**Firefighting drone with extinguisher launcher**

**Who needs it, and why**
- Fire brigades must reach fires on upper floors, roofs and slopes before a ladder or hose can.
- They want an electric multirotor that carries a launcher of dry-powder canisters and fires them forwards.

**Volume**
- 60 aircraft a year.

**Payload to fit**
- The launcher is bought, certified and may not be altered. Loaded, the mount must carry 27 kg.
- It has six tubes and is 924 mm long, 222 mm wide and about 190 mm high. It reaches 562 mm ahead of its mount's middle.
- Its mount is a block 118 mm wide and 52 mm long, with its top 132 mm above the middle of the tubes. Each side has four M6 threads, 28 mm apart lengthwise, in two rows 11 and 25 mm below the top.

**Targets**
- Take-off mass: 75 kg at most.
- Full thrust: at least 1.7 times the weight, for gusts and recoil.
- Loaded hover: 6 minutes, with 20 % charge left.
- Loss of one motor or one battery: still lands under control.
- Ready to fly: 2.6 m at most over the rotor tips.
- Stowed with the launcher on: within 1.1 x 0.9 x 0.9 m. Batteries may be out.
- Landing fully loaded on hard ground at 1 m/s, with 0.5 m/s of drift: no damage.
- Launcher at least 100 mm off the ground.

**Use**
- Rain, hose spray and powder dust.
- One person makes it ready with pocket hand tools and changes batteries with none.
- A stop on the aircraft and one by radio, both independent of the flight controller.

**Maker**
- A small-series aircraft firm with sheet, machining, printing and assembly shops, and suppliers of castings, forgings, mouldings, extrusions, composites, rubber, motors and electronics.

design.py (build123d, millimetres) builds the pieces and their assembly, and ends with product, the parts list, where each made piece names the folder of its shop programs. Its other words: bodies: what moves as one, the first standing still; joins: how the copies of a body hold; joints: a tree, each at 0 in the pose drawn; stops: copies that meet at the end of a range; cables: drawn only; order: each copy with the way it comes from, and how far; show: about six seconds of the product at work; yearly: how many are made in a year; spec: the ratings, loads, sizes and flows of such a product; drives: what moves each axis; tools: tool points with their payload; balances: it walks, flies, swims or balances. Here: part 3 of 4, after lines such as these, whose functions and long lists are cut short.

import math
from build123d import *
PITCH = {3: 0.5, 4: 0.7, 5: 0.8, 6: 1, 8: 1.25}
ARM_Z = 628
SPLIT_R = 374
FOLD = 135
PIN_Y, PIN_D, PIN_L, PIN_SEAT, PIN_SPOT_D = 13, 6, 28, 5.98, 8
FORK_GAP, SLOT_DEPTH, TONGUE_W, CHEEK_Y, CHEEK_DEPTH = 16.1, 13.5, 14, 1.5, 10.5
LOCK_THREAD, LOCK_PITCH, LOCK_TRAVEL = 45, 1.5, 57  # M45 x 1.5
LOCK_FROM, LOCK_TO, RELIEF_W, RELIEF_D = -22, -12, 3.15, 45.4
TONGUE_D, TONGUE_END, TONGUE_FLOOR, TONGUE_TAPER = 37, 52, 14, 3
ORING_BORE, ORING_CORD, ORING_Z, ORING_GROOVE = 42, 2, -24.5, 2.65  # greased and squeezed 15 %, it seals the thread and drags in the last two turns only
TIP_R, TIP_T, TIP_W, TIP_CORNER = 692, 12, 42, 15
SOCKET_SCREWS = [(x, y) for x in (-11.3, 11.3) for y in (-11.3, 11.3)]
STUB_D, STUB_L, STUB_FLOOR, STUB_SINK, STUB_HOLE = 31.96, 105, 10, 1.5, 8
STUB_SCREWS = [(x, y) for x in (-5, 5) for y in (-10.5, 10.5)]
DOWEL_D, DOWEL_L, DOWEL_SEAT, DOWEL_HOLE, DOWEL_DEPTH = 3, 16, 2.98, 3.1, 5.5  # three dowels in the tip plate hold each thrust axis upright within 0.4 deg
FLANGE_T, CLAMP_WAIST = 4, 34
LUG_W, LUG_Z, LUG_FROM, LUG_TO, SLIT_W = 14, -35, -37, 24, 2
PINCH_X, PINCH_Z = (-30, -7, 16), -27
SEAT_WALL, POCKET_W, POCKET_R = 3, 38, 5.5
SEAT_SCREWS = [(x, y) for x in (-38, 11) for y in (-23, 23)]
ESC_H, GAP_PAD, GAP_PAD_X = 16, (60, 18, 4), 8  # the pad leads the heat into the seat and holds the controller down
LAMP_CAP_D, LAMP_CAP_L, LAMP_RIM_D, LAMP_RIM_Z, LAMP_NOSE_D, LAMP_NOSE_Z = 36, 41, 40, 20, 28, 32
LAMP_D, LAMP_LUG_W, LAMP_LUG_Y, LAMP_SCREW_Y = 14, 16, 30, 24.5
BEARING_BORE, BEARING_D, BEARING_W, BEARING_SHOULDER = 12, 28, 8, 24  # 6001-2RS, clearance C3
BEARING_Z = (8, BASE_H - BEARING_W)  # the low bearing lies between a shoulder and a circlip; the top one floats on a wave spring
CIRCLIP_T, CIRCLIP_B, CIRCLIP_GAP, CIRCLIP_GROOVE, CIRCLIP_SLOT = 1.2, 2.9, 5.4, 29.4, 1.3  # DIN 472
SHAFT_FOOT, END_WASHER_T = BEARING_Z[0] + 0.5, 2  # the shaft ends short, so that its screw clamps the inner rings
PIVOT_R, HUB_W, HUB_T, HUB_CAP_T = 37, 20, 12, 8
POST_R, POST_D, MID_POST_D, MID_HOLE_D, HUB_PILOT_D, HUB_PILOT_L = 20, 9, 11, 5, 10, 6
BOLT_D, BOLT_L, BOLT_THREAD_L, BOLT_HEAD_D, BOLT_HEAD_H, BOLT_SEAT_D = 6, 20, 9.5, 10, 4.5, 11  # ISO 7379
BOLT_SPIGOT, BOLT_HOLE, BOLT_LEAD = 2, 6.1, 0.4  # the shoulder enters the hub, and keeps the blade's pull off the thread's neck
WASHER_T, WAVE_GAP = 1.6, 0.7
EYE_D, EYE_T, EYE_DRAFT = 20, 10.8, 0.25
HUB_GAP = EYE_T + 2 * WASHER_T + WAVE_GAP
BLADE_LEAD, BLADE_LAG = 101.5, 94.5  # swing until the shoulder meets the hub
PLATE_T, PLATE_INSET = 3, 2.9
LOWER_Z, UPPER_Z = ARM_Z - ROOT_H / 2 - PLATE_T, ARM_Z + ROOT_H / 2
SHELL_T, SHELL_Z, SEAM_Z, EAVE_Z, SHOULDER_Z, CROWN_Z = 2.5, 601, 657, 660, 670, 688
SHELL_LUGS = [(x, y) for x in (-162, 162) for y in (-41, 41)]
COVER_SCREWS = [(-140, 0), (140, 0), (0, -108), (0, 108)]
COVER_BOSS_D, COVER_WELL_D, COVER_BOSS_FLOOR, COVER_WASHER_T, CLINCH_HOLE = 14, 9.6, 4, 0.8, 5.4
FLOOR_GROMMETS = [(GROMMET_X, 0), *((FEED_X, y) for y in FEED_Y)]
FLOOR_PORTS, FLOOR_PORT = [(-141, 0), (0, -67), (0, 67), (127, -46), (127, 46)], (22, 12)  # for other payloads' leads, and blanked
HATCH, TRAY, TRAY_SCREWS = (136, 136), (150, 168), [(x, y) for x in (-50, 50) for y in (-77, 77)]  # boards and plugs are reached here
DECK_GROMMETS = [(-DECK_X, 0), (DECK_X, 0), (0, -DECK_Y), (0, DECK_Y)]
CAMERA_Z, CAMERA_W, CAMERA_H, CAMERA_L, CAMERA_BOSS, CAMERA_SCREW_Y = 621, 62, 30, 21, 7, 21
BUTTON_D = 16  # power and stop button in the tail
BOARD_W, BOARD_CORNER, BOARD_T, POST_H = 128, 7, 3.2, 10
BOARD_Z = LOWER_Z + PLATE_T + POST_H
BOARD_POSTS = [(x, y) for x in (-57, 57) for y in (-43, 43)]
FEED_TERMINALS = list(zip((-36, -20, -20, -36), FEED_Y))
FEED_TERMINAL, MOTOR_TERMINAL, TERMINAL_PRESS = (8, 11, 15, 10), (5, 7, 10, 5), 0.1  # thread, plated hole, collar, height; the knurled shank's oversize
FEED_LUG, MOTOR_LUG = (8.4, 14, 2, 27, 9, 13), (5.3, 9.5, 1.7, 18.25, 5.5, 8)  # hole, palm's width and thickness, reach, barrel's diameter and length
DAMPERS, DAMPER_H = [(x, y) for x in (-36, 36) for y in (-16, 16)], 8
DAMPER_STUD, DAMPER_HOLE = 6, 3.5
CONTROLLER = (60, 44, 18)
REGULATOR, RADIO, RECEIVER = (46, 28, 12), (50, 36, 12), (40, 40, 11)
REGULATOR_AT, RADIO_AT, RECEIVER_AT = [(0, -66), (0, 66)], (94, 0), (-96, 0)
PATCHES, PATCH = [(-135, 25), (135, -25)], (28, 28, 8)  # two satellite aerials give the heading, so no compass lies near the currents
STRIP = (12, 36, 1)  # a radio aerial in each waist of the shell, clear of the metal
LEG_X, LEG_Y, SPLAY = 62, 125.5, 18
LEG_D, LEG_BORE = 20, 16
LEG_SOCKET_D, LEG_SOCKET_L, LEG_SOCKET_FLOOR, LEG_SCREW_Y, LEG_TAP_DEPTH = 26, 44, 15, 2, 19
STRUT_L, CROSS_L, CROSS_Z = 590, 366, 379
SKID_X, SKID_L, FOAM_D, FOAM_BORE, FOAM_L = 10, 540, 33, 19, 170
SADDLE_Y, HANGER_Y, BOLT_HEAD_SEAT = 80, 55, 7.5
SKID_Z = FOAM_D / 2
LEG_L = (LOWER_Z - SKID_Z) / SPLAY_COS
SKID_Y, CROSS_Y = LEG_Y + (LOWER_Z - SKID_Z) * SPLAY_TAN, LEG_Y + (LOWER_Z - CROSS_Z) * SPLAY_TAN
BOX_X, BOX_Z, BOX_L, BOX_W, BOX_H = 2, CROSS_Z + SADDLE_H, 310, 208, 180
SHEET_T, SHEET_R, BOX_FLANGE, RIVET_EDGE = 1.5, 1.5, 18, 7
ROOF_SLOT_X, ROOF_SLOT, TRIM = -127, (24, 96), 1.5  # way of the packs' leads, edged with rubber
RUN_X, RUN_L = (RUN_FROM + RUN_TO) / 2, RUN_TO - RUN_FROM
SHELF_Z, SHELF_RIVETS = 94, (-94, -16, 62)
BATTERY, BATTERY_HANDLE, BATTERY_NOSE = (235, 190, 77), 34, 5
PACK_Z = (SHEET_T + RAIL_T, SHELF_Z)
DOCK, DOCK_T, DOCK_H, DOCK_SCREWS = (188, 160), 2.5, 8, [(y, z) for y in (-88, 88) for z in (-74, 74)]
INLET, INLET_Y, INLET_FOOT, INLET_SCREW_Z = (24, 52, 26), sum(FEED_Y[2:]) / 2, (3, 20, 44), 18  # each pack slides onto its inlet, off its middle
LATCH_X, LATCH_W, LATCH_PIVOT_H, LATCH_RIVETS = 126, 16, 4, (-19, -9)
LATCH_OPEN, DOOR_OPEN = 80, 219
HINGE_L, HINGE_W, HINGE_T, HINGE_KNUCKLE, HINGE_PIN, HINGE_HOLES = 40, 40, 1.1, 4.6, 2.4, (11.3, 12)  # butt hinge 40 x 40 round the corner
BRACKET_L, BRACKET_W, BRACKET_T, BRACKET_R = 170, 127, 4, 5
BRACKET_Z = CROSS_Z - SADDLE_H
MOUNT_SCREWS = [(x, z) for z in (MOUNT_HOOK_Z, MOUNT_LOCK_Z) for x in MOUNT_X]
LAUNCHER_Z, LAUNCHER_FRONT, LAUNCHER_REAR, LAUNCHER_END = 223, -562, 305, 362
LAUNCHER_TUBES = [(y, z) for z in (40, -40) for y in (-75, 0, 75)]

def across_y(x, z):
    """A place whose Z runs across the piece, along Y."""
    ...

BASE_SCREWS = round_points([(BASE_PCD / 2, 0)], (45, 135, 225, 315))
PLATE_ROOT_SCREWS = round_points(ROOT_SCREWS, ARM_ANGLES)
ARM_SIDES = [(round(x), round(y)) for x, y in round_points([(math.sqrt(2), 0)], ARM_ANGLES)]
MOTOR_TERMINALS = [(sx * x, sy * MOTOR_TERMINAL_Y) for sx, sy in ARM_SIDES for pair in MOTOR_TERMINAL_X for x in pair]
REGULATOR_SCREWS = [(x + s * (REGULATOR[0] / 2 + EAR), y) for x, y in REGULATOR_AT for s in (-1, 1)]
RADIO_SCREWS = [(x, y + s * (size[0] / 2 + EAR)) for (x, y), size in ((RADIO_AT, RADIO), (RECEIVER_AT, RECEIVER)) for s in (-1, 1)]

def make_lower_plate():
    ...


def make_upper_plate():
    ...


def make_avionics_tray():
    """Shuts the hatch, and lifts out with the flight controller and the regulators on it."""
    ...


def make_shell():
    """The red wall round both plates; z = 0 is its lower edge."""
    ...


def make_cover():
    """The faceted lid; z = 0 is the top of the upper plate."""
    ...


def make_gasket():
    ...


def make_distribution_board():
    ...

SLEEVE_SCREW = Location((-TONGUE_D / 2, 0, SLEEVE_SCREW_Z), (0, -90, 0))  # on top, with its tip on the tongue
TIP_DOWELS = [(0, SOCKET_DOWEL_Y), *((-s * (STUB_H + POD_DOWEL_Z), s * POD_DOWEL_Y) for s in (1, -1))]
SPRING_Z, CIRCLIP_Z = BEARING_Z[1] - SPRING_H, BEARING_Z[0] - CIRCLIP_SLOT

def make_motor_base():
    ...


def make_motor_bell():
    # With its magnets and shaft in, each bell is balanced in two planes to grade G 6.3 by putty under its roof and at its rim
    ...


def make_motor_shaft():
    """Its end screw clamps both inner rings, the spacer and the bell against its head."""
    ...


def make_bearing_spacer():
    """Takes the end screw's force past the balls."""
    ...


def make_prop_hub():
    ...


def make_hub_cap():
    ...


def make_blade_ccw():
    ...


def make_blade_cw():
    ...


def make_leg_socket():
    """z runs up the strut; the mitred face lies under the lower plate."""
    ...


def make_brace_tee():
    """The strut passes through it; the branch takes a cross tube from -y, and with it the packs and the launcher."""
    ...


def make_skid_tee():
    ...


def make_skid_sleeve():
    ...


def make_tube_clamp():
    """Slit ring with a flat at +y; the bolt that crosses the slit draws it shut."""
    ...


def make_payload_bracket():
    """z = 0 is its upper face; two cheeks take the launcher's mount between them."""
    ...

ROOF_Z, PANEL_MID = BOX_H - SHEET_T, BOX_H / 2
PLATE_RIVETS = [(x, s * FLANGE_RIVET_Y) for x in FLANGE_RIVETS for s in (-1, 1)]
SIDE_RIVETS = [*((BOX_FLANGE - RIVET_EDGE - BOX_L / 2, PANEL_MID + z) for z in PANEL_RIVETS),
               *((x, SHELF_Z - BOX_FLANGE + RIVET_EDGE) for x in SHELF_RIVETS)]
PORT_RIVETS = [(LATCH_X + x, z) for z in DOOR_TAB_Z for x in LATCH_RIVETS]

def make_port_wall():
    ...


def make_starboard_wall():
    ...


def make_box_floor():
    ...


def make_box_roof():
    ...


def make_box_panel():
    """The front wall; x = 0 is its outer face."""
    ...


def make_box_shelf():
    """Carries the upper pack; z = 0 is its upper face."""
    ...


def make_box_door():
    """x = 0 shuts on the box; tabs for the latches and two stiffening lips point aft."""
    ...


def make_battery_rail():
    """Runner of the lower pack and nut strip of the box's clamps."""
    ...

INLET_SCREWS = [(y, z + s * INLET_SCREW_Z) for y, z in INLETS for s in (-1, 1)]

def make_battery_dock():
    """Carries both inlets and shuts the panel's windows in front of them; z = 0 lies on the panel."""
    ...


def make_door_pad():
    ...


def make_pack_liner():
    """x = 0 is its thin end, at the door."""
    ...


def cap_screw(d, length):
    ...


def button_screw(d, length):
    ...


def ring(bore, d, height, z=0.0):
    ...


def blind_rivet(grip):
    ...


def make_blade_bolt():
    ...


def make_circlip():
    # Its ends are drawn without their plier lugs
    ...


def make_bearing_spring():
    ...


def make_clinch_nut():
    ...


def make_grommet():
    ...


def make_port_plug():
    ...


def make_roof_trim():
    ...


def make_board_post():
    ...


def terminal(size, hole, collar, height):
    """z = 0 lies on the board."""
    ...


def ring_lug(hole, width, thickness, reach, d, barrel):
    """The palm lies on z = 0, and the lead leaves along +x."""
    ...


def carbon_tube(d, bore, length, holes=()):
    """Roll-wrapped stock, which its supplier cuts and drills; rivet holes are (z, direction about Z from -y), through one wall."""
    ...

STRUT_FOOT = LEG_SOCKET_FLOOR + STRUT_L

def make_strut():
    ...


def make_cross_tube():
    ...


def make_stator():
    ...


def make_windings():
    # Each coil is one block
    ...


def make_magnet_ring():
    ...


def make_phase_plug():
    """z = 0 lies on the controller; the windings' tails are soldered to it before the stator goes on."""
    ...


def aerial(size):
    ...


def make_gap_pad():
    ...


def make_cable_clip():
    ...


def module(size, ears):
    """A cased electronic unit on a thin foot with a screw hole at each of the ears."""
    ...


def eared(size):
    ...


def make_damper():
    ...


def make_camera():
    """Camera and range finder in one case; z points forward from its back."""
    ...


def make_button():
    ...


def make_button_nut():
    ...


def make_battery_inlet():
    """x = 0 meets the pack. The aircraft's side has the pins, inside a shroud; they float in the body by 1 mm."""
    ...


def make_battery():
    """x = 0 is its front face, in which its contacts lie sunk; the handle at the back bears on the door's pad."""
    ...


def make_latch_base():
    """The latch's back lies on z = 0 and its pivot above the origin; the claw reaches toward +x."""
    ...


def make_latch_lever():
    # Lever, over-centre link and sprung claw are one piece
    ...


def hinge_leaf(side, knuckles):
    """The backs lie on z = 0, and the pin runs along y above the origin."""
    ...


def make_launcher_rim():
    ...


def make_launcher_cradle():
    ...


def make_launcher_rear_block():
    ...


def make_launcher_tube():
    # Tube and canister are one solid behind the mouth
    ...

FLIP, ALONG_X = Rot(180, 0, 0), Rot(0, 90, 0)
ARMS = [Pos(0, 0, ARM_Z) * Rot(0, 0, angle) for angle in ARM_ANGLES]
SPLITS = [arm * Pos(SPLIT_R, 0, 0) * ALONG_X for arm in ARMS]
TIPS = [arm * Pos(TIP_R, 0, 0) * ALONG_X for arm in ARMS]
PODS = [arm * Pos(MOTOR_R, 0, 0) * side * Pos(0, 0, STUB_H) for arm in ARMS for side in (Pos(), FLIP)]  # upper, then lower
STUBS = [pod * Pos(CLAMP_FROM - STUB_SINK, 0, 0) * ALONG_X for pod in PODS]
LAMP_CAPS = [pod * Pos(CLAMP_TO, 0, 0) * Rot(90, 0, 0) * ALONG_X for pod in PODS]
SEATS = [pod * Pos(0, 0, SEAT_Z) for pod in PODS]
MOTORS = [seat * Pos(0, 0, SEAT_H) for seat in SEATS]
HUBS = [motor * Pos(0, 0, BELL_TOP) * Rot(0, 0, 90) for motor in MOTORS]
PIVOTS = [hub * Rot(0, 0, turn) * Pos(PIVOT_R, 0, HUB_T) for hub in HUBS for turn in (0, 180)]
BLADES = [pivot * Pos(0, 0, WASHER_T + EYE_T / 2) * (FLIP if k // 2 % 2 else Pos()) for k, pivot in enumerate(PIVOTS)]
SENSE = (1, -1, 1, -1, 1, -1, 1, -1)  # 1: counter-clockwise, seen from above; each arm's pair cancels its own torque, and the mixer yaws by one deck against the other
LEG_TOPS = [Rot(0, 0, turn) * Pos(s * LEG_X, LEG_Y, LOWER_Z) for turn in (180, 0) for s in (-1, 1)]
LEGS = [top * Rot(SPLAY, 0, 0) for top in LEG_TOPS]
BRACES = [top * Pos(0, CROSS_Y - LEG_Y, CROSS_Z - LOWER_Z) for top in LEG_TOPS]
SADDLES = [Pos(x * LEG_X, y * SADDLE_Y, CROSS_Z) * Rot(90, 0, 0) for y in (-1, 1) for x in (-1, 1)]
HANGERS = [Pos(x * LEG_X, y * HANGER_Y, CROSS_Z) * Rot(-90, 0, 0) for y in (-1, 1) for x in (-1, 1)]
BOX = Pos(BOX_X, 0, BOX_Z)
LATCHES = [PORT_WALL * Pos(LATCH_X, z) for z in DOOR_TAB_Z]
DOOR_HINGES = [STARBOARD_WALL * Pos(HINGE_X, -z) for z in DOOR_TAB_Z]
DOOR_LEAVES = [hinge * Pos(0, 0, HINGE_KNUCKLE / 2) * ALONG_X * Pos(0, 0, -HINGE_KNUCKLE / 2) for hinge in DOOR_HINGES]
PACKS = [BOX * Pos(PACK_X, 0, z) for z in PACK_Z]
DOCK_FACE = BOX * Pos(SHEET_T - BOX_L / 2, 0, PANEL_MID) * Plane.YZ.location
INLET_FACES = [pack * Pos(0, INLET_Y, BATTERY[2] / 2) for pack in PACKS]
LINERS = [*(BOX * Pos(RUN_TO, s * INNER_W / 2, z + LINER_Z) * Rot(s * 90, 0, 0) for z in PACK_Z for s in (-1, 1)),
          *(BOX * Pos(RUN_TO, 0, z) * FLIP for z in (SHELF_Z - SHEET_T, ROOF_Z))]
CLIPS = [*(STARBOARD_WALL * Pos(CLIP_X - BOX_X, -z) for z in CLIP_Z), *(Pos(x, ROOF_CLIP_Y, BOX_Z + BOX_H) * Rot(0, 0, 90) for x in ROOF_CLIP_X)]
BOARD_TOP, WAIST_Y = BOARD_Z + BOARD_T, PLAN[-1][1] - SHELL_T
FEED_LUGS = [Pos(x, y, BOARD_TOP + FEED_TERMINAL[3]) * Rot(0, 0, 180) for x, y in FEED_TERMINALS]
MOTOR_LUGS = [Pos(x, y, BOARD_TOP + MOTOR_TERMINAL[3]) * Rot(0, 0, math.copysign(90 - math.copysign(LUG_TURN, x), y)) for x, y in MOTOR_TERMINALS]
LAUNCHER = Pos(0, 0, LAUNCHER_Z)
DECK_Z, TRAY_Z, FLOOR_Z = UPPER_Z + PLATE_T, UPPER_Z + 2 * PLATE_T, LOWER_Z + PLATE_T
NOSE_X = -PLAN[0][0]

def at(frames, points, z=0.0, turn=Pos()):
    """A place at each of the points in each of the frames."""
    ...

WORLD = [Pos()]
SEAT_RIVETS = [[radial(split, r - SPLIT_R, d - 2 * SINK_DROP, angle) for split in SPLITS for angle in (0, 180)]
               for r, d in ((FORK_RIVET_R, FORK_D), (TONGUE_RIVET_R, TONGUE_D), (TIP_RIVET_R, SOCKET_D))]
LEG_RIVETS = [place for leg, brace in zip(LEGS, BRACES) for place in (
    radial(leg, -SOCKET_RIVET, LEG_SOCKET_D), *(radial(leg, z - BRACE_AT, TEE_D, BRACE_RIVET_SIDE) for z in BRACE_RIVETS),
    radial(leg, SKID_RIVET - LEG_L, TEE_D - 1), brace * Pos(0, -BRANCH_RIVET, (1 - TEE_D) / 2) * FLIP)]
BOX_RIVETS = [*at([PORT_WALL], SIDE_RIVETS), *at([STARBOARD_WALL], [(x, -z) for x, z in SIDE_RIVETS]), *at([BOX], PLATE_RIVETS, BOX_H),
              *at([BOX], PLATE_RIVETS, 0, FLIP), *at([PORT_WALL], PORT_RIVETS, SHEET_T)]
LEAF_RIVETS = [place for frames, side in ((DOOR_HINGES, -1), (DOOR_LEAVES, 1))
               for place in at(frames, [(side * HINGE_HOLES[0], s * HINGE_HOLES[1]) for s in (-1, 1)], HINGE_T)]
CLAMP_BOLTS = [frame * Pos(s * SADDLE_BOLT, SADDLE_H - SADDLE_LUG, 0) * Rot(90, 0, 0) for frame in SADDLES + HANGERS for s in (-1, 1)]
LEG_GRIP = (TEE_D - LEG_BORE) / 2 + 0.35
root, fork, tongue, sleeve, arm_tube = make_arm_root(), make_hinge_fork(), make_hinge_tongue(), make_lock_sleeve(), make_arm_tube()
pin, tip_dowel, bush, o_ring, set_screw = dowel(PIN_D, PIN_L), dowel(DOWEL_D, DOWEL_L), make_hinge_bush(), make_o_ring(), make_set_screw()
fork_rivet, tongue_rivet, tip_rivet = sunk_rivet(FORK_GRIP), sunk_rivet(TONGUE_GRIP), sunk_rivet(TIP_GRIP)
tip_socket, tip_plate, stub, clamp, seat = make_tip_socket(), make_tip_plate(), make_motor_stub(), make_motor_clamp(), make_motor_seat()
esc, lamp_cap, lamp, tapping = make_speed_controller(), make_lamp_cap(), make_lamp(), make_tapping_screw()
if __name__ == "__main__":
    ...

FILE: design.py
    base, stator, windings, magnets, bell, shaft = make_motor_base(), make_stator(), make_windings(), make_magnet_ring(), make_motor_bell(), make_motor_shaft()
    inner_ring, outer_ring, end_washer = ring(BEARING_BORE, 17.1, BEARING_W), ring(17.7, BEARING_D, BEARING_W), ring(5.3, 15, END_WASHER_T)
    hub, hub_cap, blade_ccw, blade_cw, bolt, washer = make_prop_hub(), make_hub_cap(), make_blade_ccw(), make_blade_cw(), make_blade_bolt(), ring(6.4, 18, WASHER_T)
    phase_plug, circlip, bearing_spring = make_phase_plug(), make_circlip(), make_bearing_spring()
    leg_socket, strut, brace_tee, skid_tee, cross_tube = make_leg_socket(), make_strut(), make_brace_tee(), make_skid_tee(), make_cross_tube()
    skid, foam, tube_clamp = carbon_tube(LEG_D, LEG_BORE, SKID_L), make_skid_sleeve(), make_tube_clamp()
    rail, liner, battery, latch_base, latch_lever = make_battery_rail(), make_pack_liner(), make_battery(), make_latch_base(), make_latch_lever()
    fixed_leaf, moving_leaf = hinge_leaf(-1, (-1, 1)), hinge_leaf(1, (0,))
    box_rivet, leaf_rivet, leg_rivet = blind_rivet(2 * SHEET_T), blind_rivet(SHEET_T + HINGE_T), blind_rivet(LEG_GRIP)
    post, damper, grommet, port_plug, patch, strip = make_board_post(), make_damper(), make_grommet(), make_port_plug(), aerial(PATCH), aerial(STRIP)
    feed_terminal, motor_terminal, feed_lug, motor_lug = terminal(*FEED_TERMINAL), terminal(*MOTOR_TERMINAL), ring_lug(*FEED_LUG), ring_lug(*MOTOR_LUG)
    regulator, inlet, pad, clinch, insert = eared(REGULATOR), make_battery_inlet(), make_door_pad(), make_clinch_nut(), ring(3, 4, 4, -4)
    spacer, wave_washer, gap_pad, cover_washer, clip = make_bearing_spacer(), ring(6.4, 12, 0.5), make_gap_pad(), ring(4.3, 9, COVER_WASHER_T), make_cable_clip()
    launcher_tube, rim = make_launcher_tube(), make_launcher_rim()
    m3x6, m3x8, m3x10, m3x14 = button_screw(3, 6), cap_screw(3, 8), cap_screw(3, 10), cap_screw(3, 14)
    m3x5, m4x10, m4x20, m4x25, m4x45 = button_screw(3, 5), button_screw(4, 10), button_screw(4, 20), cap_screw(4, 25), cap_screw(4, 45)
    m5x8, m5x12, m6x16, m8x10, m8x16 = button_screw(5, 8), button_screw(5, 12), cap_screw(6, 16), button_screw(8, 10), cap_screw(8, 16)
    bores = [LAUNCHER * Pos(0, y, z) * ALONG_X for y, z in LAUNCHER_TUBES]
    assembly = Compound(children=[
        Pos(0, 0, LOWER_Z) * make_lower_plate(),  # Lower plate-1
        Pos(0, 0, UPPER_Z) * make_upper_plate(),  # Upper plate-1
        Pos(0, 0, SHELL_Z) * make_shell(),  # Shell-1
        Pos(0, 0, DECK_Z) * make_cover(),  # Cover-1
        Pos(0, 0, DECK_Z) * make_gasket(),  # Gasket-1
        *[place * insert for place in at(WORLD, SHELL_LUGS, FLOOR_Z, FLIP)],  # Shell insert
        *[place * m3x6 for place in at(WORLD, SHELL_LUGS, LOWER_Z, FLIP)],  # Shell screw
        *[place * clinch for place in at(WORLD, COVER_SCREWS, UPPER_Z, FLIP)],  # Cover nut
        *[place * cover_washer for place in at(WORLD, COVER_SCREWS, DECK_Z + COVER_BOSS_FLOOR)],  # Cover washer
        *[place * m4x10 for place in at(WORLD, COVER_SCREWS, DECK_Z + COVER_BOSS_FLOOR + COVER_WASHER_T)],  # Cover screw
        Pos(NOSE_X - CAMERA_BOSS, 0, CAMERA_Z) * Rot(0, -90, 0) * make_camera(),  # Camera-1
        *[Pos(NOSE_X + SHELL_T, s * CAMERA_SCREW_Y, CAMERA_Z) * ALONG_X * m3x14 for s in (-1, 1)],  # Camera screw
        Pos(-NOSE_X, 0, ARM_Z) * ALONG_X * make_button(),  # Enable button-1
        Pos(-NOSE_X - SHELL_T - 3, 0, ARM_Z) * ALONG_X * make_button_nut(),  # Button nut-1
        *[place * grommet for place in at(WORLD, FLOOR_GROMMETS, LOWER_Z) + at(WORLD, DECK_GROMMETS, DECK_Z)],  # Grommet
        *[place * port_plug for place in at(WORLD, FLOOR_PORTS, LOWER_Z)],  # Port plug
        Pos(0, 0, BOARD_Z) * make_distribution_board(),  # Distribution board-1
        *[place * post for place in at(WORLD, BOARD_POSTS, FLOOR_Z)],  # Board post
        *[place * m3x6 for place in at(WORLD, BOARD_POSTS, LOWER_Z, FLIP)],  # Post screw
        *[place * m3x8 for place in at(WORLD, BOARD_POSTS, BOARD_TOP)],  # Board screw
        *[place * feed_terminal for place in at(WORLD, FEED_TERMINALS, BOARD_TOP)],  # Feed terminal
        *[place * feed_lug for place in FEED_LUGS],  # Feed lug
        *[place * Pos(0, 0, FEED_LUG[2]) * m8x10 for place in FEED_LUGS],  # Feed screw
        *[place * motor_terminal for place in at(WORLD, MOTOR_TERMINALS, BOARD_TOP)],  # Motor terminal
        *[place * motor_lug for place in MOTOR_LUGS],  # Motor lug
        *[place * Pos(0, 0, MOTOR_LUG[2]) * m5x8 for place in MOTOR_LUGS],  # Lug screw
        Pos(0, 0, DECK_Z) * make_avionics_tray(),  # Avionics tray-1
        *[place * m3x6 for place in at(WORLD, TRAY_SCREWS, TRAY_Z)],  # Tray screw
        *[place * damper for place in at(WORLD, DAMPERS, TRAY_Z)],  # Damper
        Pos(0, 0, TRAY_Z + DAMPER_H) * module(CONTROLLER, DAMPERS),  # Flight controller-1
        *[place * m3x5 for place in at(WORLD, DAMPERS, TRAY_Z + DAMPER_H + 2)],  # Controller screw
        *[place * regulator for place in at(WORLD, REGULATOR_AT, TRAY_Z)],  # Regulator
        Pos(*RADIO_AT, DECK_Z) * Rot(0, 0, 90) * eared(RADIO),  # Radio-1
        Pos(*RECEIVER_AT, DECK_Z) * Rot(0, 0, 90) * eared(RECEIVER),  # Satellite receiver-1
        *[place * m3x5 for place in at(WORLD, RADIO_SCREWS, DECK_Z + 2) + at(WORLD, REGULATOR_SCREWS, TRAY_Z + 2)],  # Module screw
        *[place * patch for place in at(WORLD, PATCHES, DECK_Z)],  # Satellite aerial
        *[Pos(0, s * WAIST_Y, ARM_Z) * Rot(s * 90, 0, 90) * strip for s in (-1, 1)],  # Radio aerial
        *[arm * root for arm in ARMS],  # Arm root
        *[place * m5x12 for place in at(WORLD, PLATE_ROOT_SCREWS, LOWER_Z, FLIP) + at(WORLD, PLATE_ROOT_SCREWS, DECK_Z)],  # Root screw
        *[split * fork for split in SPLITS],  # Hinge fork
        *[split * tongue for split in SPLITS],  # Hinge tongue
        *[split * Pos(0, PIN_Y, 0) * Rot(0, s * 90, 0) * Pos(0, 0, TONGUE_W / 2) * bush for split in SPLITS for s in (-1, 1)],  # Hinge bush
        *[arm * Pos(SPLIT_R, PIN_Y, -PIN_L / 2) * pin for arm in ARMS],  # Hinge pin
        *[split * Pos(0, 0, ORING_Z) * o_ring for split in SPLITS],  # Detent ring
        *[split * sleeve for split in SPLITS],  # Lock sleeve
        *[split * SLEEVE_SCREW * set_screw for split in SPLITS],  # Sleeve screw
        *[split * Pos(0, 0, TONGUE_FLOOR) * arm_tube for split in SPLITS],  # Arm tube
        *[place * fork_rivet for place in SEAT_RIVETS[0]],  # Fork rivet
        *[place * tongue_rivet for place in SEAT_RIVETS[1]],  # Tongue rivet
        *[place * tip_rivet for place in SEAT_RIVETS[2]],  # Tip rivet
        *[tip * tip_socket for tip in TIPS],  # Tip socket
        *[tip * tip_plate for tip in TIPS],  # Tip plate
        *[tip * Pos(x, y, 0 if x else TIP_T - DOWEL_L) * tip_dowel for tip in TIPS for x, y in TIP_DOWELS],  # Tip dowel
        *[place * m4x20 for place in at(TIPS, SOCKET_SCREWS, TIP_T)],  # Socket screw
        *[place * stub for place in STUBS],  # Motor stub

        *[place * m4x20 for place in at(STUBS, STUB_SCREWS, STUB_SINK - TIP_T, FLIP)],  # Stub screw
        *[pod * clamp for pod in PODS],  # Motor clamp
        *[pod * across_y(x, PINCH_Z) * Pos(0, 0, LUG_W / 2) * m3x14 for pod in PODS for x in PINCH_X],  # Pinch screw
        *[place * seat for place in SEATS],  # Motor seat
        *[place * m3x10 for place in at(SEATS, SEAT_SCREWS, -FLANGE_T, FLIP)],  # Seat screw
        *[place * esc for place in SEATS],  # Speed controller
        *[place * Pos(GAP_PAD_X, 0, ESC_H) * gap_pad for place in SEATS],  # Gap pad
        *[place * lamp_cap for place in LAMP_CAPS],  # Lamp cap
        *[place * Pos(0, 0, LAMP_CAP_L - 4) * lamp for place in LAMP_CAPS],  # Lamp
        *[place * Pos(LAMP_LUG_W / 2, -LAMP_SCREW_Y, LAMP_RIM_Z + 5) * ALONG_X * tapping for place in LAMP_CAPS],  # Lamp screw
        *[motor * base for motor in MOTORS],  # Motor base
        *[place * m4x10 for place in at(MOTORS, BASE_SCREWS, -SEAT_WALL, FLIP)],  # Base screw
        *[place * Pos(0, 0, ESC_H) * phase_plug for place in SEATS],  # Phase plug
        *[motor * stator for motor in MOTORS],  # Stator
        *[motor * windings for motor in MOTORS],  # Windings
        *[motor * Pos(0, 0, z) * outer_ring for motor in MOTORS for z in BEARING_Z],  # Bearing outer ring
        *[motor * Pos(0, 0, z) * inner_ring for motor in MOTORS for z in BEARING_Z],  # Bearing inner ring
        *[motor * Pos(0, 0, BEARING_Z[0] + BEARING_W) * spacer for motor in MOTORS],  # Bearing spacer
        *[motor * Pos(0, 0, BEARING_Z[0] - CIRCLIP_T) * circlip for motor in MOTORS],  # Circlip
        *[motor * Pos(0, 0, SPRING_Z) * bearing_spring for motor in MOTORS],  # Bearing spring
        *[motor * magnets for motor in MOTORS],  # Magnet ring
        *[motor * bell for motor in MOTORS],  # Motor bell
        *[motor * shaft for motor in MOTORS],  # Motor shaft
        *[motor * Pos(0, 0, BEARING_Z[0] - END_WASHER_T) * end_washer for motor in MOTORS],  # Shaft washer
        *[motor * Pos(0, 0, BEARING_Z[0] - END_WASHER_T) * FLIP * m5x12 for motor in MOTORS],  # Shaft screw
        *[place * hub for place in HUBS],  # Prop hub
        *[place * Pos(0, 0, HUB_T + HUB_GAP) * hub_cap for place in HUBS],  # Hub cap
        *[place * m4x45 for place in at(HUBS, [(-POST_R, 0), (POST_R, 0)], HUB_T + HUB_GAP + HUB_CAP_T)],  # Hub screw
        *[pivot * Pos(0, 0, -BOLT_SPIGOT) * bolt for pivot in PIVOTS],  # Blade bolt
        *[pivot * Pos(0, 0, z) * washer for pivot in PIVOTS for z in (0, WASHER_T + EYE_T)],  # Blade washer
        *[pivot * Pos(0, 0, HUB_GAP - WAVE_GAP) * wave_washer for pivot in PIVOTS],  # Wave washer
        *[place * blade_ccw for k, place in enumerate(BLADES) if SENSE[k // 2] > 0],  # Blade CCW
        *[place * blade_cw for k, place in enumerate(BLADES) if SENSE[k // 2] < 0],  # Blade CW
        *[leg * leg_socket for leg in LEGS],  # Leg socket
        *[top * Pos(0, LEG_SCREW_Y, PLATE_T) * m8x16 for top in LEG_TOPS],  # Leg screw
        *[leg * Pos(0, 0, -STRUT_FOOT) * strut for leg in LEGS],  # Strut
        *[place * brace_tee for place in BRACES],  # Brace tee
        *[leg * Pos(0, 0, -LEG_L) * skid_tee for leg in LEGS],  # Skid tee
        *[place * leg_rivet for place in LEG_RIVETS],  # Leg rivet
        *[Pos(s * LEG_X, CROSS_L / 2, CROSS_Z) * Rot(90, 0, 0) * cross_tube for s in (-1, 1)],  # Cross tube
        *[Pos(SKID_X - SKID_L / 2, s * SKID_Y, SKID_Z) * ALONG_X * skid for s in (-1, 1)],  # Skid
        *[Pos(SKID_X + x * (SKID_L - FOAM_L) / 2, y * SKID_Y, SKID_Z) * ALONG_X * foam for y in (-1, 1) for x in (-1, 1)],  # Skid sleeve
        *[place * tube_clamp for place in SADDLES + HANGERS],  # Tube clamp
        *[place * m4x25 for place in CLAMP_BOLTS],  # Clamp bolt
        BOX * make_box_floor(),  # Box floor-1
        BOX * make_port_wall(),  # Port wall-1
        BOX * make_starboard_wall(),  # Starboard wall-1
        BOX * Pos(0, 0, ROOF_Z) * make_box_roof(),  # Box roof-1
        BOX * Pos(-BOX_L / 2, 0, PANEL_MID) * make_box_panel(),  # Box panel-1
        BOX * Pos(ROOF_SLOT_X, 0, ROOF_Z) * make_roof_trim(),  # Roof trim-1
        DOCK_FACE * make_battery_dock(),  # Battery dock-1
        *[place * insert for place in at([DOCK_FACE], DOCK_SCREWS, 0, FLIP) + at([DOCK_FACE], INLET_SCREWS, DOCK_H)],  # Dock insert
        *[place * m3x6 for place in at([DOCK_FACE], DOCK_SCREWS, -SHEET_T, FLIP)],  # Dock screw
        *[place * inlet for place in INLET_FACES],  # Battery inlet
        *[place * m3x8 for place in at([DOCK_FACE], INLET_SCREWS, DOCK_H + INLET_FOOT[0])],  # Inlet screw
        BOX * Pos(RUN_X, 0, SHELF_Z) * make_box_shelf(),  # Box shelf-1
        BOX * Pos(BOX_L / 2, 0, BOX_H / 2) * make_box_door(),  # Box door-1
        *[BOX * Pos(BOX_L / 2, 0, z + BATTERY[2] / 2) * Rot(0, -90, 0) * pad for z in PACK_Z],  # Door pad
        *[Pos(0, s * SADDLE_Y, BOX_Z + SHEET_T) * rail for s in (-1, 1)],  # Battery rail
        *[place * liner for place in LINERS],  # Pack liner
        *[place * clip for place in CLIPS],  # Cable clip
        *[place * box_rivet for place in BOX_RIVETS],  # Box rivet
        *[place * leaf_rivet for place in LEAF_RIVETS],  # Leaf rivet
        *[place * latch_base for place in LATCHES],  # Latch base
        *[place * latch_lever for place in LATCHES],  # Latch lever
        *[place * fixed_leaf for place in DOOR_HINGES],  # Fixed leaf
        *[place * moving_leaf for place in DOOR_LEAVES],  # Moving leaf
        *[place * battery for place in PACKS],  # Battery
        Pos(0, 0, BRACKET_Z) * make_payload_bracket(),  # Payload bracket-1
        *[Rot(0, 0, turn) * across_y(x, BRACKET_Z + z) * Pos(0, 0, BRACKET_W / 2) * m6x16 for turn in (0, 180) for x, z in MOUNT_SCREWS],  # Mount screw
        LAUNCHER * make_launcher_cradle(),  # Launcher cradle-1
        LAUNCHER * Pos(LAUNCHER_REAR, 0, 0) * make_launcher_rear_block(),  # Launcher rear block-1
        *[bore * Pos(0, 0, LAUNCHER_FRONT + 3) * launcher_tube for bore in bores],  # Launcher tube
        *[bore * Pos(0, 0, LAUNCHER_FRONT) * rim for bore in bores],  # Launcher rim
    ])


# ---- The product
def made(material, finish, *threads):
    return {"material": material, "finish": finish, **({"threads": list(threads)} if threads else {})}


def unit(name, finish, grams, material, *threads):
    return {"bought": name, "finish": finish, "grams": grams, "material": material, **({"threads": list(threads)} if threads else {})}


def thread(male, d, start, end, pitch=None):
    return {"male": male, "d": d, "pitch": pitch or PITCH[d], "from": list(start), "to": list(end)}


def standard(size):
    return {"bought": size, "finish": FLAKE}


BLACK, ANODISED, CARBON, NYLON, RED = "#2b2b2d paint", "#2b2b2d anodised", "#38383a plastic", "#2b2b2d plastic", "#9c1c20 paint"
FLAKE = "#242426 zinc flake"  # the screws stand in rain and spray
ALLOY, HARD_ALLOY, SHEET_ALLOY = "aluminium 6061-T6", "aluminium 7075-T6", "aluminium 5052-H32"
MOTOR_KIT = "frameless outrunner motor set 8625, 120 KV, 36 slots, 40 magnets, 48 V 4000 W"
LAUNCHER_UNIT = "six-tube dry-powder fire extinguisher launcher with its control unit, certified, supplied loaded"
LATCH_UNIT, HINGE_UNIT = "over-centre draw latch 52 x 16, 300 N, takes up 1 mm", "butt hinge 40 x 40 x 1.1, steel, 2 screws a leaf"
BUTTON_UNIT = "sealed latching push switch M16 x 1 with its nut, two poles, 24 V 3 A"

MADE = {
    "Lower plate": made(HARD_ALLOY, ANODISED), "Upper plate": made(ALLOY, ANODISED), "Shell": made("PA12", RED), "Cover": made("PA12", RED),
    "Avionics tray": made(ALLOY, ANODISED), "Bearing spacer": made(HARD_ALLOY, "aluminium"),
    "Gasket": made("foam", "black rubber"), "Distribution board": made("FR4", "green"), "Arm root": made("aluminium A356", BLACK),
    "Hinge fork": made(HARD_ALLOY, ANODISED, thread(True, LOCK_THREAD, (0, 0, LOCK_TO), (0, 0, ORING_Z + ORING_GROOVE / 2), LOCK_PITCH)),
    "Hinge tongue": made(HARD_ALLOY, ANODISED),
    "Lock sleeve": made(ALLOY, ANODISED, thread(False, LOCK_THREAD, (0, 0, LOCK_FROM), (0, 0, LOCK_TO), LOCK_PITCH)),
    "Tip socket": made(ALLOY, ANODISED), "Tip plate": made(ALLOY, ANODISED), "Motor stub": made(ALLOY, ANODISED), "Motor clamp": made(ALLOY, ANODISED),
    "Motor seat": made(ALLOY, ANODISED), "Lamp cap": made("PA12", NYLON), "Motor base": made(ALLOY, ANODISED), "Motor bell": made(ALLOY, ANODISED),
    "Motor shaft": made("stainless steel 303", "stainless steel"), "Prop hub": made(HARD_ALLOY, ANODISED), "Hub cap": made(HARD_ALLOY, ANODISED),
    "Leg socket": made(ALLOY, ANODISED), "Brace tee": made("aluminium A356", BLACK),
    "Skid tee": made("PA12", NYLON), "Skid sleeve": made("foam", "black rubber"), "Tube clamp": made(ALLOY, ANODISED),
    "Box floor": made(SHEET_ALLOY, BLACK), "Port wall": made(SHEET_ALLOY, BLACK), "Starboard wall": made(SHEET_ALLOY, BLACK),
    "Box roof": made(SHEET_ALLOY, BLACK), "Box panel": made(SHEET_ALLOY, BLACK),
    "Box shelf": made(SHEET_ALLOY, BLACK), "Box door": made(SHEET_ALLOY, BLACK), "Door pad": made("foam", "black rubber"),
    "Pack liner": made("PA12", NYLON), "Battery dock": made("PA12", NYLON), "Battery rail": made(ALLOY, ANODISED), "Payload bracket": made(SHEET_ALLOY, BLACK)}

BOUGHT = {
    **{name: standard(size) for size, names in {
        "ISO7380 M3x5": ("Module screw", "Controller screw"), "ISO7380 M3x6": ("Shell screw", "Post screw", "Tray screw", "Dock screw"),
        "ISO4762 M3x8": ("Board screw", "Inlet screw"), "ISO4762 M3x10": ("Seat screw",), "ISO4762 M3x14": ("Camera screw", "Pinch screw"),
        "ISO7380 M4x10": ("Cover screw", "Base screw"), "ISO7380 M4x20": ("Socket screw", "Stub screw"), "ISO4762 M4x25": ("Clamp bolt",),
        "ISO4762 M4x45": ("Hub screw",), "ISO7380 M5x8": ("Lug screw",), "ISO7380 M5x12": ("Root screw", "Shaft screw"), "DIN137 M6": ("Wave washer",),
        "ISO4762 M6x16": ("Mount screw",), "ISO7380 M8x10": ("Feed screw",), "ISO4762 M8x16": ("Leg screw",), "TAPPING 2.9x16": ("Lamp screw",)}.items() for name in names},
    "Shell insert": {"bought": "INSERT M3x4"}, "Dock insert": {"bought": "INSERT M3x4"}, "Cover nut": {"bought": "CLINCH M4"},
    "Cover washer": {"bought": "NYLON M4", "finish": NYLON},
    "Detent ring": {"bought": "ORING 42x2"}, "Bearing outer ring": {"bought": "BEARING 6001"}, "Bearing inner ring": {"bought": "BEARING 6001"},
    **{f"Blade {sense}": unit(f"carbon fibre folding propeller blade, 33 inch, {sense}, sold in matched and balanced pairs", CARBON, 75, "carbon fibre laminate")
       for sense in ("CCW", "CW")},
    "Hinge pin": unit("hardened dowel pin 6 m6 x 28, stainless, ISO 8734", "stainless steel", 6.1, "stainless steel 420, hardened"),
    "Tip dowel": unit("hardened dowel pin 3 m6 x 16, stainless, ISO 8734", "stainless steel", 0.9, "stainless steel 420, hardened"),
    "Hinge bush": unit("flanged composite bush 6 x 8 x 8, flange 12", "bronze", 1.8, "bronze, ptfe-lined"),
    "Sleeve screw": unit("set screw with brass tip M4 x 5, socket 2", "stainless steel", 0.3, "stainless steel 304", thread(True, 4, (0, 0, 0.9), (0, 0, 5))),
    "Circlip": {**unit("bore circlip DIN 472 28 x 1.2, groove 29.4 x 1.3", "black steel", 1.8, "spring steel"), "flexible": True},
    "Bearing spring": {**unit("wave spring washer for bearing 6001, 27.6 x 23 x 0.3, 40 N", "steel", 0.43, "spring steel"), "flexible": True},
    "Shaft washer": unit("heavy washer DIN 7349, 5.3 x 15 x 2", "zinc steel", 2.4, "zinc steel"),
    "Blade washer": unit("thrust washer 6.4 x 18 x 1.6, graphite-filled ptfe", NYLON, 0.8, "ptfe"),
    "Blade bolt": unit("shoulder screw 6 x 20, M5, ISO 7379, 12.9", FLAKE, 8.2, "alloy steel 12.9", thread(True, 5, (0, 0, -2.4), (0, 0, -BOLT_THREAD_L))),
    **{name: {**unit(f"black {head} blind rivet 3.2 x {length}, {metal}", BLACK, grams, metal), "set": True} for name, head, length, metal, grams in (
        ("Box rivet", "dome-head", 6, "aluminium", 0.35), ("Leaf rivet", "dome-head", 6, "aluminium", 0.35),
        ("Leg rivet", "dome-head", 10, "stainless steel 304", 0.9), ("Fork rivet", "countersunk", 12, "stainless steel 304", 0.8),  # carbon would eat aluminium
        ("Tongue rivet", "countersunk", 8, "stainless steel 304", 0.6), ("Tip rivet", "countersunk", 8, "stainless steel 304", 0.6))},
    "Board post": unit("hexagon standoff M3 x 10, tapped through, 5.5 across flats", "brass", 1.8, "brass", thread(False, 3, (0, 0, 0), (0, 0, POST_H))),
    **{name: unit(f"press-fit board terminal, knurled shank, tapped M{size} through, {amps} A", "tin", grams, "brass, tinned", thread(False, size, (0, 0, height), (0, 0, -BOARD_T)))
       for name, (size, _, _, height), amps, grams in (("Feed terminal", FEED_TERMINAL, 350, 12), ("Motor terminal", MOTOR_TERMINAL, 120, 3))},
    "Feed lug": unit("bare ring terminal 25 mm2, M8", "tin", 8, "copper, tinned"), "Motor lug": unit("bare ring terminal 6 mm2, M5", "tin", 2.2, "copper, tinned"),
    # Its gel and its two plates are one solid
    "Damper": unit("silicone gel mount 8 x 8 M3, 0.3 N/mm, stud 6 mm and tapped hole", "black rubber", 1.5, "zinc steel",
                   thread(True, 3, (0, 0, 0), (0, 0, -DAMPER_STUD)), thread(False, 3, (0, 0, DAMPER_H), (0, 0, DAMPER_H - DAMPER_HOLE))),
    "Gap pad": unit("thermal gap pad 60 x 18 x 4, 3 W/m K", "grey rubber", 11, "silicone"),
    "Cable clip": unit("self-adhesive cable clip 14 x 14", NYLON, 0.4, "PA6"),
    "Grommet": unit("push-in rubber grommet, bore 10, for a hole of 14 in a panel of 3", "black rubber", 1, "rubber EPDM"),
    "Port plug": unit("oval rubber blanking plug 22 x 12, for a panel of 3", "black rubber", 1, "rubber EPDM"),
    "Roof trim": unit("rubber edge trim for a panel of 1.5, cut to length", "black rubber", 3, "rubber EPDM"),
    "Phase plug": unit("three-pole motor plug, 5 mm gold pins, 60 V 100 A", NYLON, 9, "PA6"),
    "Arm tube": unit("carbon fibre tube 32 x 28 x 290, cut and drilled by its supplier", CARBON, 84, "carbon fibre laminate"),
    "Strut": unit("carbon fibre tube 20 x 16 x 590, cut and drilled by its supplier", CARBON, 103, "carbon fibre laminate"),
    "Cross tube": unit("carbon fibre tube 20 x 16 x 366, cut and drilled by its supplier", CARBON, 64, "carbon fibre laminate"),
    "Skid": unit("carbon fibre tube 20 x 16, cut to 540", CARBON, 95, "carbon fibre laminate"),
    "Stator": unit(MOTOR_KIT, "steel", 330, "laminated silicon steel"), "Windings": unit(MOTOR_KIT, "copper", 220, "copper, varnished"),
    "Magnet ring": unit(MOTOR_KIT, "nickel", 200, "steel ring with neodymium magnets"),
    "Speed controller": unit("potted brushless speed controller 60 V 120 A, phase sockets, flying leads, pulse-width input, 12 V lamp output", BLACK, 130, "aluminium"),
    "Lamp": unit("LED navigation lamp 14 mm, 12 V 1 W", "#55585c plastic", 3, "PC"),
    "Flight controller": unit("flight controller 5 V 3 W, three inertial sensors, barometer, battery CAN port and voltage input", "#d0d0d0 plastic", 75, "aluminium"),
    "Regulator": unit("step-down regulator 60 V in, 12 V 5 A and 5 V 5 A out", "#2050a0 paint", 35, "aluminium"),
    "Radio": unit("radio and video link 2.4 and 5.8 GHz with two-pole stop relay, normally open, 12 V 8 W", "#606468 paint", 45, "aluminium"),
    "Satellite receiver": unit("satellite receiver with heading from two aerials, 5 V 1 W", "#e8e8e8 plastic", 30, "ABS"),
    "Satellite aerial": unit("self-adhesive satellite patch aerial 28 x 28 with coaxial lead", "#e8e8e8 plastic", 14, "ceramic"),
    "Radio aerial": unit("self-adhesive strip aerial 36 x 12 with coaxial lead", NYLON, 1, "FR4"),
    "Camera": unit("2 megapixel camera with laser range finder, 12 V 4 W", NYLON, 60, "aluminium",
                   *(thread(False, 3, (0, s * CAMERA_SCREW_Y, 0), (0, s * CAMERA_SCREW_Y, 8)) for s in (-1, 1))),
    "Enable button": unit(BUTTON_UNIT, "stainless steel", 16, "stainless steel 304", thread(True, BUTTON_D, (0, 0, 0), (0, 0, -15), 1)),
    "Button nut": unit(BUTTON_UNIT, "nickel", 2.4, "nickel brass", thread(False, BUTTON_D, (0, 0, 0), (0, 0, 3), 1)),
    "Battery inlet": unit("blind-mate battery connector, shrouded and keyed, sealed to IP65 when mated, two poles of 8 mm and four signal pins, 60 V 300 A, 500 A for 10 s, 640 A for 1 s", NYLON, 60, "PA6"),
    "Battery": unit("slide-in smart battery pack 12S 44.4 V 22 Ah 25 C, 640 A for 1 s, Li-ion, sealed to IP65, with protection, fuse, thermistor, precharging power switch and CAN gauge, "
                    "switched in its plus pole, enable output 12 V 50 mA", "#303032 plastic", 5800, "PC"),
    "Latch base": unit(LATCH_UNIT, BLACK, 5, "zinc steel"), "Latch lever": unit(LATCH_UNIT, BLACK, 9, "zinc steel"),
    "Fixed leaf": unit(HINGE_UNIT, BLACK, 9.7, "zinc steel"), "Moving leaf": unit(HINGE_UNIT, BLACK, 7.2, "zinc steel"),
    "Launcher cradle": unit(LAUNCHER_UNIT, BLACK, 1900, "aluminium", *(
        thread(False, 6, (x, s * (BRACKET_W / 2 - BRACKET_T), BRACKET_Z - LAUNCHER_Z + z), (x, s * (BRACKET_W / 2 - BRACKET_T - 14), BRACKET_Z - LAUNCHER_Z + z))
        for s in (-1, 1) for x, z in MOUNT_SCREWS)),
    "Launcher rear block": unit(LAUNCHER_UNIT, BLACK, 2600, "aluminium"), "Launcher tube": unit(LAUNCHER_UNIT, "#1c1c1e paint", 3630, "composite"),
    "Launcher rim": unit(LAUNCHER_UNIT, RED, 20, "aluminium")}

ARM_NUMBERS, POD_NUMBERS = range(len(ARMS)), range(len(PODS))
ARM_NAMES = ("port bow", "port aft", "starboard aft", "starboard bow")
POD_NAMES = [f"{arm} {side}" for arm in ARM_NAMES for side in ("upper", "lower")]
X, Y, Z = Vector(1, 0, 0), Vector(0, 1, 0), Vector(0, 0, 1)


def copies(name, count, group=0):
    """The copies of a piece that one arm, pod or other group has."""
    return [f"{name}-{count * group + k + 1}" for k in range(count)]


def one(name, group=0):
    return f"{name}-{group + 1}"


def blade_copy(pod, k):
    return one("Blade CCW" if SENSE[pod] > 0 else "Blade CW", 2 * SENSE[:pod].count(SENSE[pod]) + k)


def spot(frame, *point):
    return [round(v, 3) for v in (frame * Pos(*point)).position] if point else [round(v, 3) for v in frame.position]


def way(frame, direction):
    return [round(v, 5) for v in ((frame * Pos(direction)).position - frame.position).normalized()]


# ---- What moves as one
ARM_PARTS = {"Hinge tongue": 1, "Hinge bush": 2, "Arm tube": 1, "Tongue rivet": 2, "Tip rivet": 2, "Tip socket": 1, "Tip plate": 1, "Tip dowel": 3, "Socket screw": 4,
             "Motor stub": 2, "Stub screw": 8, "Motor clamp": 2, "Pinch screw": 6, "Motor seat": 2, "Seat screw": 8, "Speed controller": 2, "Gap pad": 2,
             "Lamp cap": 2, "Lamp": 2, "Lamp screw": 2, "Motor base": 2, "Base screw": 8, "Phase plug": 2, "Stator": 2, "Windings": 2, "Bearing outer ring": 4,
             "Circlip": 2, "Bearing spring": 2}
ROTOR_PARTS = {"Motor bell": 1, "Magnet ring": 1, "Motor shaft": 1, "Bearing inner ring": 2, "Bearing spacer": 1, "Shaft washer": 1, "Shaft screw": 1,
               "Prop hub": 1, "Hub cap": 1, "Hub screw": 2, "Blade bolt": 2, "Blade washer": 4, "Wave washer": 2}
DOOR_RIVETS = copies("Leaf rivet", 4, 1)
TERMINALS = copies("Feed terminal", len(FEED_TERMINALS)) + copies("Motor terminal", len(MOTOR_TERMINALS))
GROMMETS, PORT_PLUGS = copies("Grommet", len(FLOOR_GROMMETS) + len(DECK_GROMMETS)), copies("Port plug", len(FLOOR_PORTS))
FLOOR_RUBBERS, TRAY_GROMMETS = GROMMETS[:len(FLOOR_GROMMETS)] + PORT_PLUGS, GROMMETS[len(FLOOR_GROMMETS):]
BODIES = {
    "frame": ["Lower plate-1"],
    **{f"{name} arm": [c for piece, count in ARM_PARTS.items() for c in copies(piece, count, a)] for a, name in enumerate(ARM_NAMES)},
    **{f"{name} sleeve": [one("Lock sleeve", a)] for a, name in enumerate(ARM_NAMES)},
    **{f"{name} sleeve screw": [one("Sleeve screw", a)] for a, name in enumerate(ARM_NAMES)},
    **{f"{name} rotor": [c for piece, count in ROTOR_PARTS.items() for c in copies(piece, count, p)] for p, name in enumerate(POD_NAMES)},
    **{f"{name} blade {k + 1}": [blade_copy(p, k)] for p, name in enumerate(POD_NAMES) for k in range(2)},
    "door": ["Box door-1", *copies("Door pad", 2), *copies("Moving leaf", 2), *DOOR_RIVETS],
    **{f"latch {k + 1}": [one("Latch lever", k)] for k in range(2)}}

JOINS = [
    *([c, "Shell-1", "press"] for c in copies("Shell insert", 4)),  # melted in with a hot tip, as in the dock
    *([c, "Battery dock-1", "press"] for c in copies("Dock insert", 8)),
    *([c, "Upper plate-1", "press"] for c in copies("Cover nut", 4)),
    *([c, "Distribution board-1", "press"] for c in TERMINALS),
    *([one(a, k), one(b, k), how] for k in ARM_NUMBERS for a, b, how in (
        ("Hinge fork", "Arm root", "glue"), ("Hinge pin", "Hinge fork", "press"), ("Arm tube", "Hinge tongue", "glue"), ("Tip socket", "Arm tube", "glue"),
        ("Leg socket", "Strut", "glue"), ("Brace tee", "Strut", "glue"), ("Skid tee", "Strut", "glue"))),
    *([c, one(into, a), "press"] for a in ARM_NUMBERS for piece, count, into in (("Hinge bush", 2, "Hinge tongue"), ("Tip dowel", 3, "Tip plate"))
      for c in copies(piece, count, a)),
    *([one(a, p), one(b, p), how] for p in POD_NUMBERS for a, b, how in (
        ("Motor clamp", "Motor stub", "clamp"), ("Lamp cap", "Motor stub", "clamp"), ("Lamp", "Lamp cap", "glue"), ("Stator", "Motor base", "glue"),
        ("Phase plug", "Motor base", "glue"), ("Circlip", "Motor base", "snap"), ("Magnet ring", "Motor bell", "glue"), ("Motor shaft", "Motor bell", "press"))),
    *([c, one("Motor shaft", p), "press"] for p in POD_NUMBERS for c in copies("Bearing inner ring", 2, p)),
    *([one("Gap pad", p), one("Motor seat", p), "glue"] for p in POD_NUMBERS),  # tacky on that side
    *([c, one(into, p), "glue"] for p in POD_NUMBERS for piece, count, into in (
        ("Shaft screw", 1, "Motor shaft"), ("Hub screw", 2, "Motor bell"), ("Blade bolt", 2, "Prop hub")) for c in copies(piece, count, p)),
    *([one("Brace tee", k), one("Cross tube", side), "glue"] for k, side in enumerate((1, 0, 0, 1))),
    *([one(piece, k), one("Skid", k // 2), how] for k in range(4) for piece, how in (("Skid tee", "glue"), ("Skid sleeve", "press"))),
    *([one("Tube clamp", k), one("Cross tube", k % 2), "clamp"] for k in range(8)),
    # The launcher comes as one unit, and how its supplier holds it together is not known
    *([one("Launcher tube", k), other, "press"] for k in range(len(LAUNCHER_TUBES)) for other in (one("Launcher rim", k), "Launcher cradle-1", "Launcher rear block-1")),
    *([liner, wall, "glue"] for liner, wall in zip(copies("Pack liner", len(LINERS)), 2 * ["Port wall-1", "Starboard wall-1"] + ["Box shelf-1", "Box roof-1"])),
    *([c, wall, "glue"] for c, wall in zip(copies("Cable clip", len(CLIPS)), 2 * ["Starboard wall-1"] + 2 * ["Box roof-1"])),
    *([c, on, "glue"] for piece, on in (("Door pad", "Box door-1"), ("Satellite aerial", "Upper plate-1"), ("Radio aerial", "Shell-1")) for c in copies(piece, 2)),
    *([c, on, "snap"] for rubbers, on in ((FLOOR_RUBBERS, "Lower plate-1"), (TRAY_GROMMETS, "Avionics tray-1"), (["Roof trim-1"], "Box roof-1")) for c in rubbers),
    ["Gasket-1", "Upper plate-1", "glue"]]

# ---- Axes
UNLOCKED = LOCK_TRAVEL / LOCK_PITCH * 360  # a sleeve leaves its thread after seven turns and slides the rest of the way
SCREW_LOOSE = 360
BLADES_IN = 85  # both blades of a propeller lie back along their arm for folding


def stowed(pod):
    return {f"{POD_NAMES[pod]} blade {k + 1}": BLADES_IN * (1, -1)[k] * SENSE[pod] * (1, -1)[pod % 2] for k in range(2)}


JOINTS = [
    # An open arm is held by its sleeve. The packs come out first; a strap from the kit then ties each folded arm to the next arm's root
    *({"name": f"{name} fold", "type": "hinge", "on": "frame", "moves": f"{name} arm", "at": spot(ARMS[a], SPLIT_R, PIN_Y), "axis": [0, 0, 1], "range": [0, FOLD],
       "after": {f"{name} lock screw": SCREW_LOOSE, f"{name} lock": UNLOCKED, **stowed(2 * a), **stowed(2 * a + 1)}} for a, name in enumerate(ARM_NAMES)),
    *({"name": f"{name} lock", "type": "screw", "on": f"{name} arm", "moves": f"{name} sleeve", "at": spot(SPLITS[a]), "axis": way(ARMS[a], X),
       "pitch": LOCK_PITCH, "range": [0, UNLOCKED], "comes_out": True, "after": {f"{name} lock screw": SCREW_LOOSE},
       "holds_by": [one("Sleeve screw", a), one("Hinge tongue", a)]} for a, name in enumerate(ARM_NAMES)),
    *({"name": f"{name} lock screw", "type": "screw", "on": f"{name} sleeve", "moves": f"{name} sleeve screw", "at": spot(SPLITS[a] * SLEEVE_SCREW), "axis": [0, 0, 1],
       "pitch": PITCH[4], "range": [0, SCREW_LOOSE]} for a, name in enumerate(ARM_NAMES)),
    *({"name": f"{name} rotor", "type": "hinge", "on": f"{ARM_NAMES[p // 2]} arm", "moves": f"{name} rotor", "at": spot(MOTORS[p]), "axis": [0, 0, SENSE[p]]}
      for p, name in enumerate(POD_NAMES)),
    # A wave washer presses each blade between its two thrust washers; spinning draws it straight
    *({"name": f"{name} blade {k + 1}", "type": "hinge", "on": f"{name} rotor", "moves": f"{name} blade {k + 1}", "at": spot(BLADES[2 * p + k]), "axis": [0, 0, SENSE[p]],
       "range": [-BLADE_LAG, BLADE_LEAD], "holds_by": [one("Blade washer", 4 * p + 2 * k), blade_copy(p, k)]} for p, name in enumerate(POD_NAMES) for k in range(2)),
    {"name": "door", "type": "hinge", "on": "frame", "moves": "door", "at": spot(DOOR_HINGES[0], 0, 0, HINGE_KNUCKLE / 2), "axis": [0, 0, 1], "range": [0, DOOR_OPEN],
     "after": {"latch 1": LATCH_OPEN, "latch 2": LATCH_OPEN}},
    *({"name": f"latch {k + 1}", "type": "hinge", "on": "frame", "moves": f"latch {k + 1}", "at": spot(LATCHES[k], 0, 0, LATCH_PIVOT_H), "axis": [0, 0, -1],
       "range": [0, LATCH_OPEN], "holds_by": [one("Latch lever", k), one("Latch base", k)]} for k in range(2))]

STOPS = [
    *({"joint": f"{name} fold", "at": angle, "between": [one("Hinge tongue", a), one("Hinge fork", a)]} for a, name in enumerate(ARM_NAMES) for angle in (0, FOLD)),
    *({"joint": f"{name} {joint}", "at": 0, "between": [one(piece, a), one("Hinge tongue", a)]} for a, name in enumerate(ARM_NAMES)
      for joint, piece in (("lock", "Lock sleeve"), ("lock screw", "Sleeve screw"))),
    *({"joint": f"{name} blade {k + 1}", "at": angle, "between": [blade_copy(p, k), one(piece, p)]} for p, name in enumerate(POD_NAMES) for k in range(2)
      for angle, piece in ((BLADE_LEAD, "Prop hub"), (-BLADE_LAG, ("Prop hub", "Hub cap")[p % 2]))),
    {"joint": "door", "at": 0, "between": ["Box door-1", "Port wall-1"]}, {"joint": "door", "at": DOOR_OPEN, "between": ["Box door-1", "Brace tee-4"]},
    *({"joint": f"latch {k + 1}", "at": LATCH_OPEN, "between": [one("Latch lever", k), one("Latch base", k)]} for k in range(2))]


# ---- Order of assembly
def put(names, direction=None, travel=40, frame=Pos()):
    step = {"put": [names] if isinstance(names, str) else list(names)}
    return step if direction is None else {**step, "from": way(frame, direction), "travel": travel}


def group(name, steps, direction, travel=40, frame=Pos()):
    return [{"group": name, "steps": steps}, put(f"@{name}", direction, travel, frame)]


def from_own_side(names, places, travel=15):
    return [put(name, Z, travel, place) for name, place in zip(names, places)]


def gear_steps():
    steps = [put("Payload bracket-1"), put(copies("Tube clamp", 4, 1), Z), put(copies("Clamp bolt", 8, 1), Z), put(copies("Cross tube", 2), Y, CROSS_L),
             put(copies("Tube clamp", 2), -Y, 120), put(copies("Tube clamp", 2, 1), Y, 120), put(copies("Brace tee", 2), -Y, 60), put(copies("Brace tee", 2, 1), Y, 60)]
    for side, leg in enumerate(LEGS[::2]):
        steps += [put(copies("Strut", 2, side), Z, 400, leg), put(copies("Leg socket", 2, side), Z, 40, leg), put(copies("Skid tee", 2, side), -Z, 40, leg)]
    return steps + [put(copies("Skid", 2), X, SKID_L), put(["Skid sleeve-1", "Skid sleeve-3"], -X, FOAM_L + 10), put(["Skid sleeve-2", "Skid sleeve-4"], X, FOAM_L + 10),
                    *from_own_side(copies("Leg rivet", len(LEG_RIVETS)), LEG_RIVETS)]


def box_steps():
    rivets, side, inserts, clips = copies("Box rivet", len(BOX_RIVETS)), len(SIDE_RIVETS), copies("Dock insert", 8), copies("Cable clip", len(CLIPS))
    roof, floor = (2 * side + k * len(PLATE_RIVETS) for k in (1, 2))
    panel = [put("Battery dock-1"), put(inserts[:4], -X), put(inserts[4:], X), put(copies("Battery inlet", 2), X), put(copies("Inlet screw", 4), X),
             put("Box panel-1", -X), put(copies("Dock screw", 4), -X)]
    return [put("Box floor-1"), put(["Port wall-1", "Starboard wall-1", *copies("Battery rail", 2)], Z), put(rivets[roof:floor], -Z, 15),
            put("Box shelf-1", X, BOX_L), *group("panel", panel, -X, 60), put(rivets[:side], -Y, 15), put(rivets[side:2 * side], Y, 15),
            put("Box roof-1", Z), put(rivets[2 * side:roof], Z, 15), put(["Roof trim-1", *clips[2:]], Z, 10), put(copies("Pack liner", len(LINERS)), X, BOX_L),
            put(clips[:2], Y, 10)]


def battery_steps():
    return [put(copies("Battery", 2), X, BOX_L + 20), *group("door", [put("Box door-1"), put(copies("Door pad", 2), -X)], X),
            *(put([one("Fixed leaf", k), one("Moving leaf", k)], X + Y, 20) for k in range(2)), put(copies("Leaf rivet", 4), Y, 15), put(DOOR_RIVETS, X, 15),
            *(put([one("Latch base", k), one("Latch lever", k)], -Y, 20) for k in range(2)), put(copies("Box rivet", len(BOX_RIVETS))[-len(PORT_RIVETS):], -Y, 15)]


def body_steps():
    shell = [put("Shell-1"), put(copies("Shell insert", 4), -Z), put("Camera-1", -X), put(copies("Camera screw", 2), X, 20),
             put("Enable button-1", X), put("Button nut-1", -X, 30), put("Radio aerial-1", Y, 10), put("Radio aerial-2", -Y, 10)]
    deck = [put("Upper plate-1"), put(copies("Cover nut", 4), -Z), put(["Radio-1", "Satellite receiver-1", "Gasket-1", *copies("Satellite aerial", 2)], Z),
            put(copies("Module screw", 4), Z)]
    return [put("Lower plate-1"), put(FLOOR_RUBBERS, Z, 10), put(copies("Board post", 4), Z),
            put(copies("Post screw", 4), -Z), *group("shell", shell, Z, 80), put(copies("Shell screw", 4), -Z),
            *(put(one("Arm root", a), X, 70, ARMS[a]) for a in ARM_NUMBERS), put(copies("Root screw", 16), -Z),
            *group("deck", deck, Z), put(copies("Root screw", 16, 1), Z)]

def electronics_steps():
    """All of it goes in through the hatch, once the leads of the arms and of the packs are drawn up through it and have their lugs crimped on."""
    board = [put("Distribution board-1"), put(TERMINALS, Z, 10)]
    tray = [put("Avionics tray-1"), put(TRAY_GROMMETS + copies("Damper", 4), Z), put("Flight controller-1", Z), put(copies("Controller screw", 4), Z),
            put(copies("Regulator", 2), Z), put(copies("Module screw", 4, 1), Z)]
    lugs = [{"put": copies("Motor lug", 4, a), "path": [[0, 0, 12], [-8 * sx, -8 * sy, 0], [0, 0, 40]]} for a, (sx, sy) in enumerate(ARM_SIDES)]
    return [*group("board", board, Z, 70), put(copies("Board screw", 4), Z), put(copies("Feed lug", len(FEED_LUGS)), Z), *lugs,
            put(copies("Feed screw", len(FEED_LUGS)) + copies("Lug screw", len(MOTOR_LUGS)), Z),
            *group("tray", tray, Z), put(copies("Tray screw", 4), Z), put("Cover-1", Z), put(copies("Cover washer", 4), Z), put(copies("Cover screw", 4), Z)]


def pod_steps(p):
    """Each bearing is pressed by its inner ring: the top one onto the shaft, and the shaft into the low one, which a mandrel backs."""
    pod = PODS[p]
    low, top = zip(copies("Bearing outer ring", 2, p), copies("Bearing inner ring", 2, p))
    rotor = [put(one("Motor bell", p)), put(one("Magnet ring", p), -Z, 40, pod), put(one("Motor shaft", p), Z, 60, pod), put(top, -Z, 40, pod),
             put(one("Bearing spacer", p), -Z, 40, pod)]
    return [put(one("Motor base", p)), put(low, -Z, 25, pod), put(one("Circlip", p), -Z, 15, pod), put([one("Bearing spring", p), one("Phase plug", p)], Z, 40, pod),
            put([one("Stator", p), one("Windings", p)], Z, 40, pod), *group(f"{POD_NAMES[p]} bell", rotor, Z, 45, pod),
            *(put(copies(piece, count, p), -Z, 40, pod) for piece, count in (("Shaft washer", 1), ("Shaft screw", 1), ("Motor seat", 1), ("Base screw", 4),
              ("Gap pad", 1), ("Speed controller", 1), ("Motor clamp", 1), ("Seat screw", 4))), put(one("Motor stub", p), -X, 110, pod)]
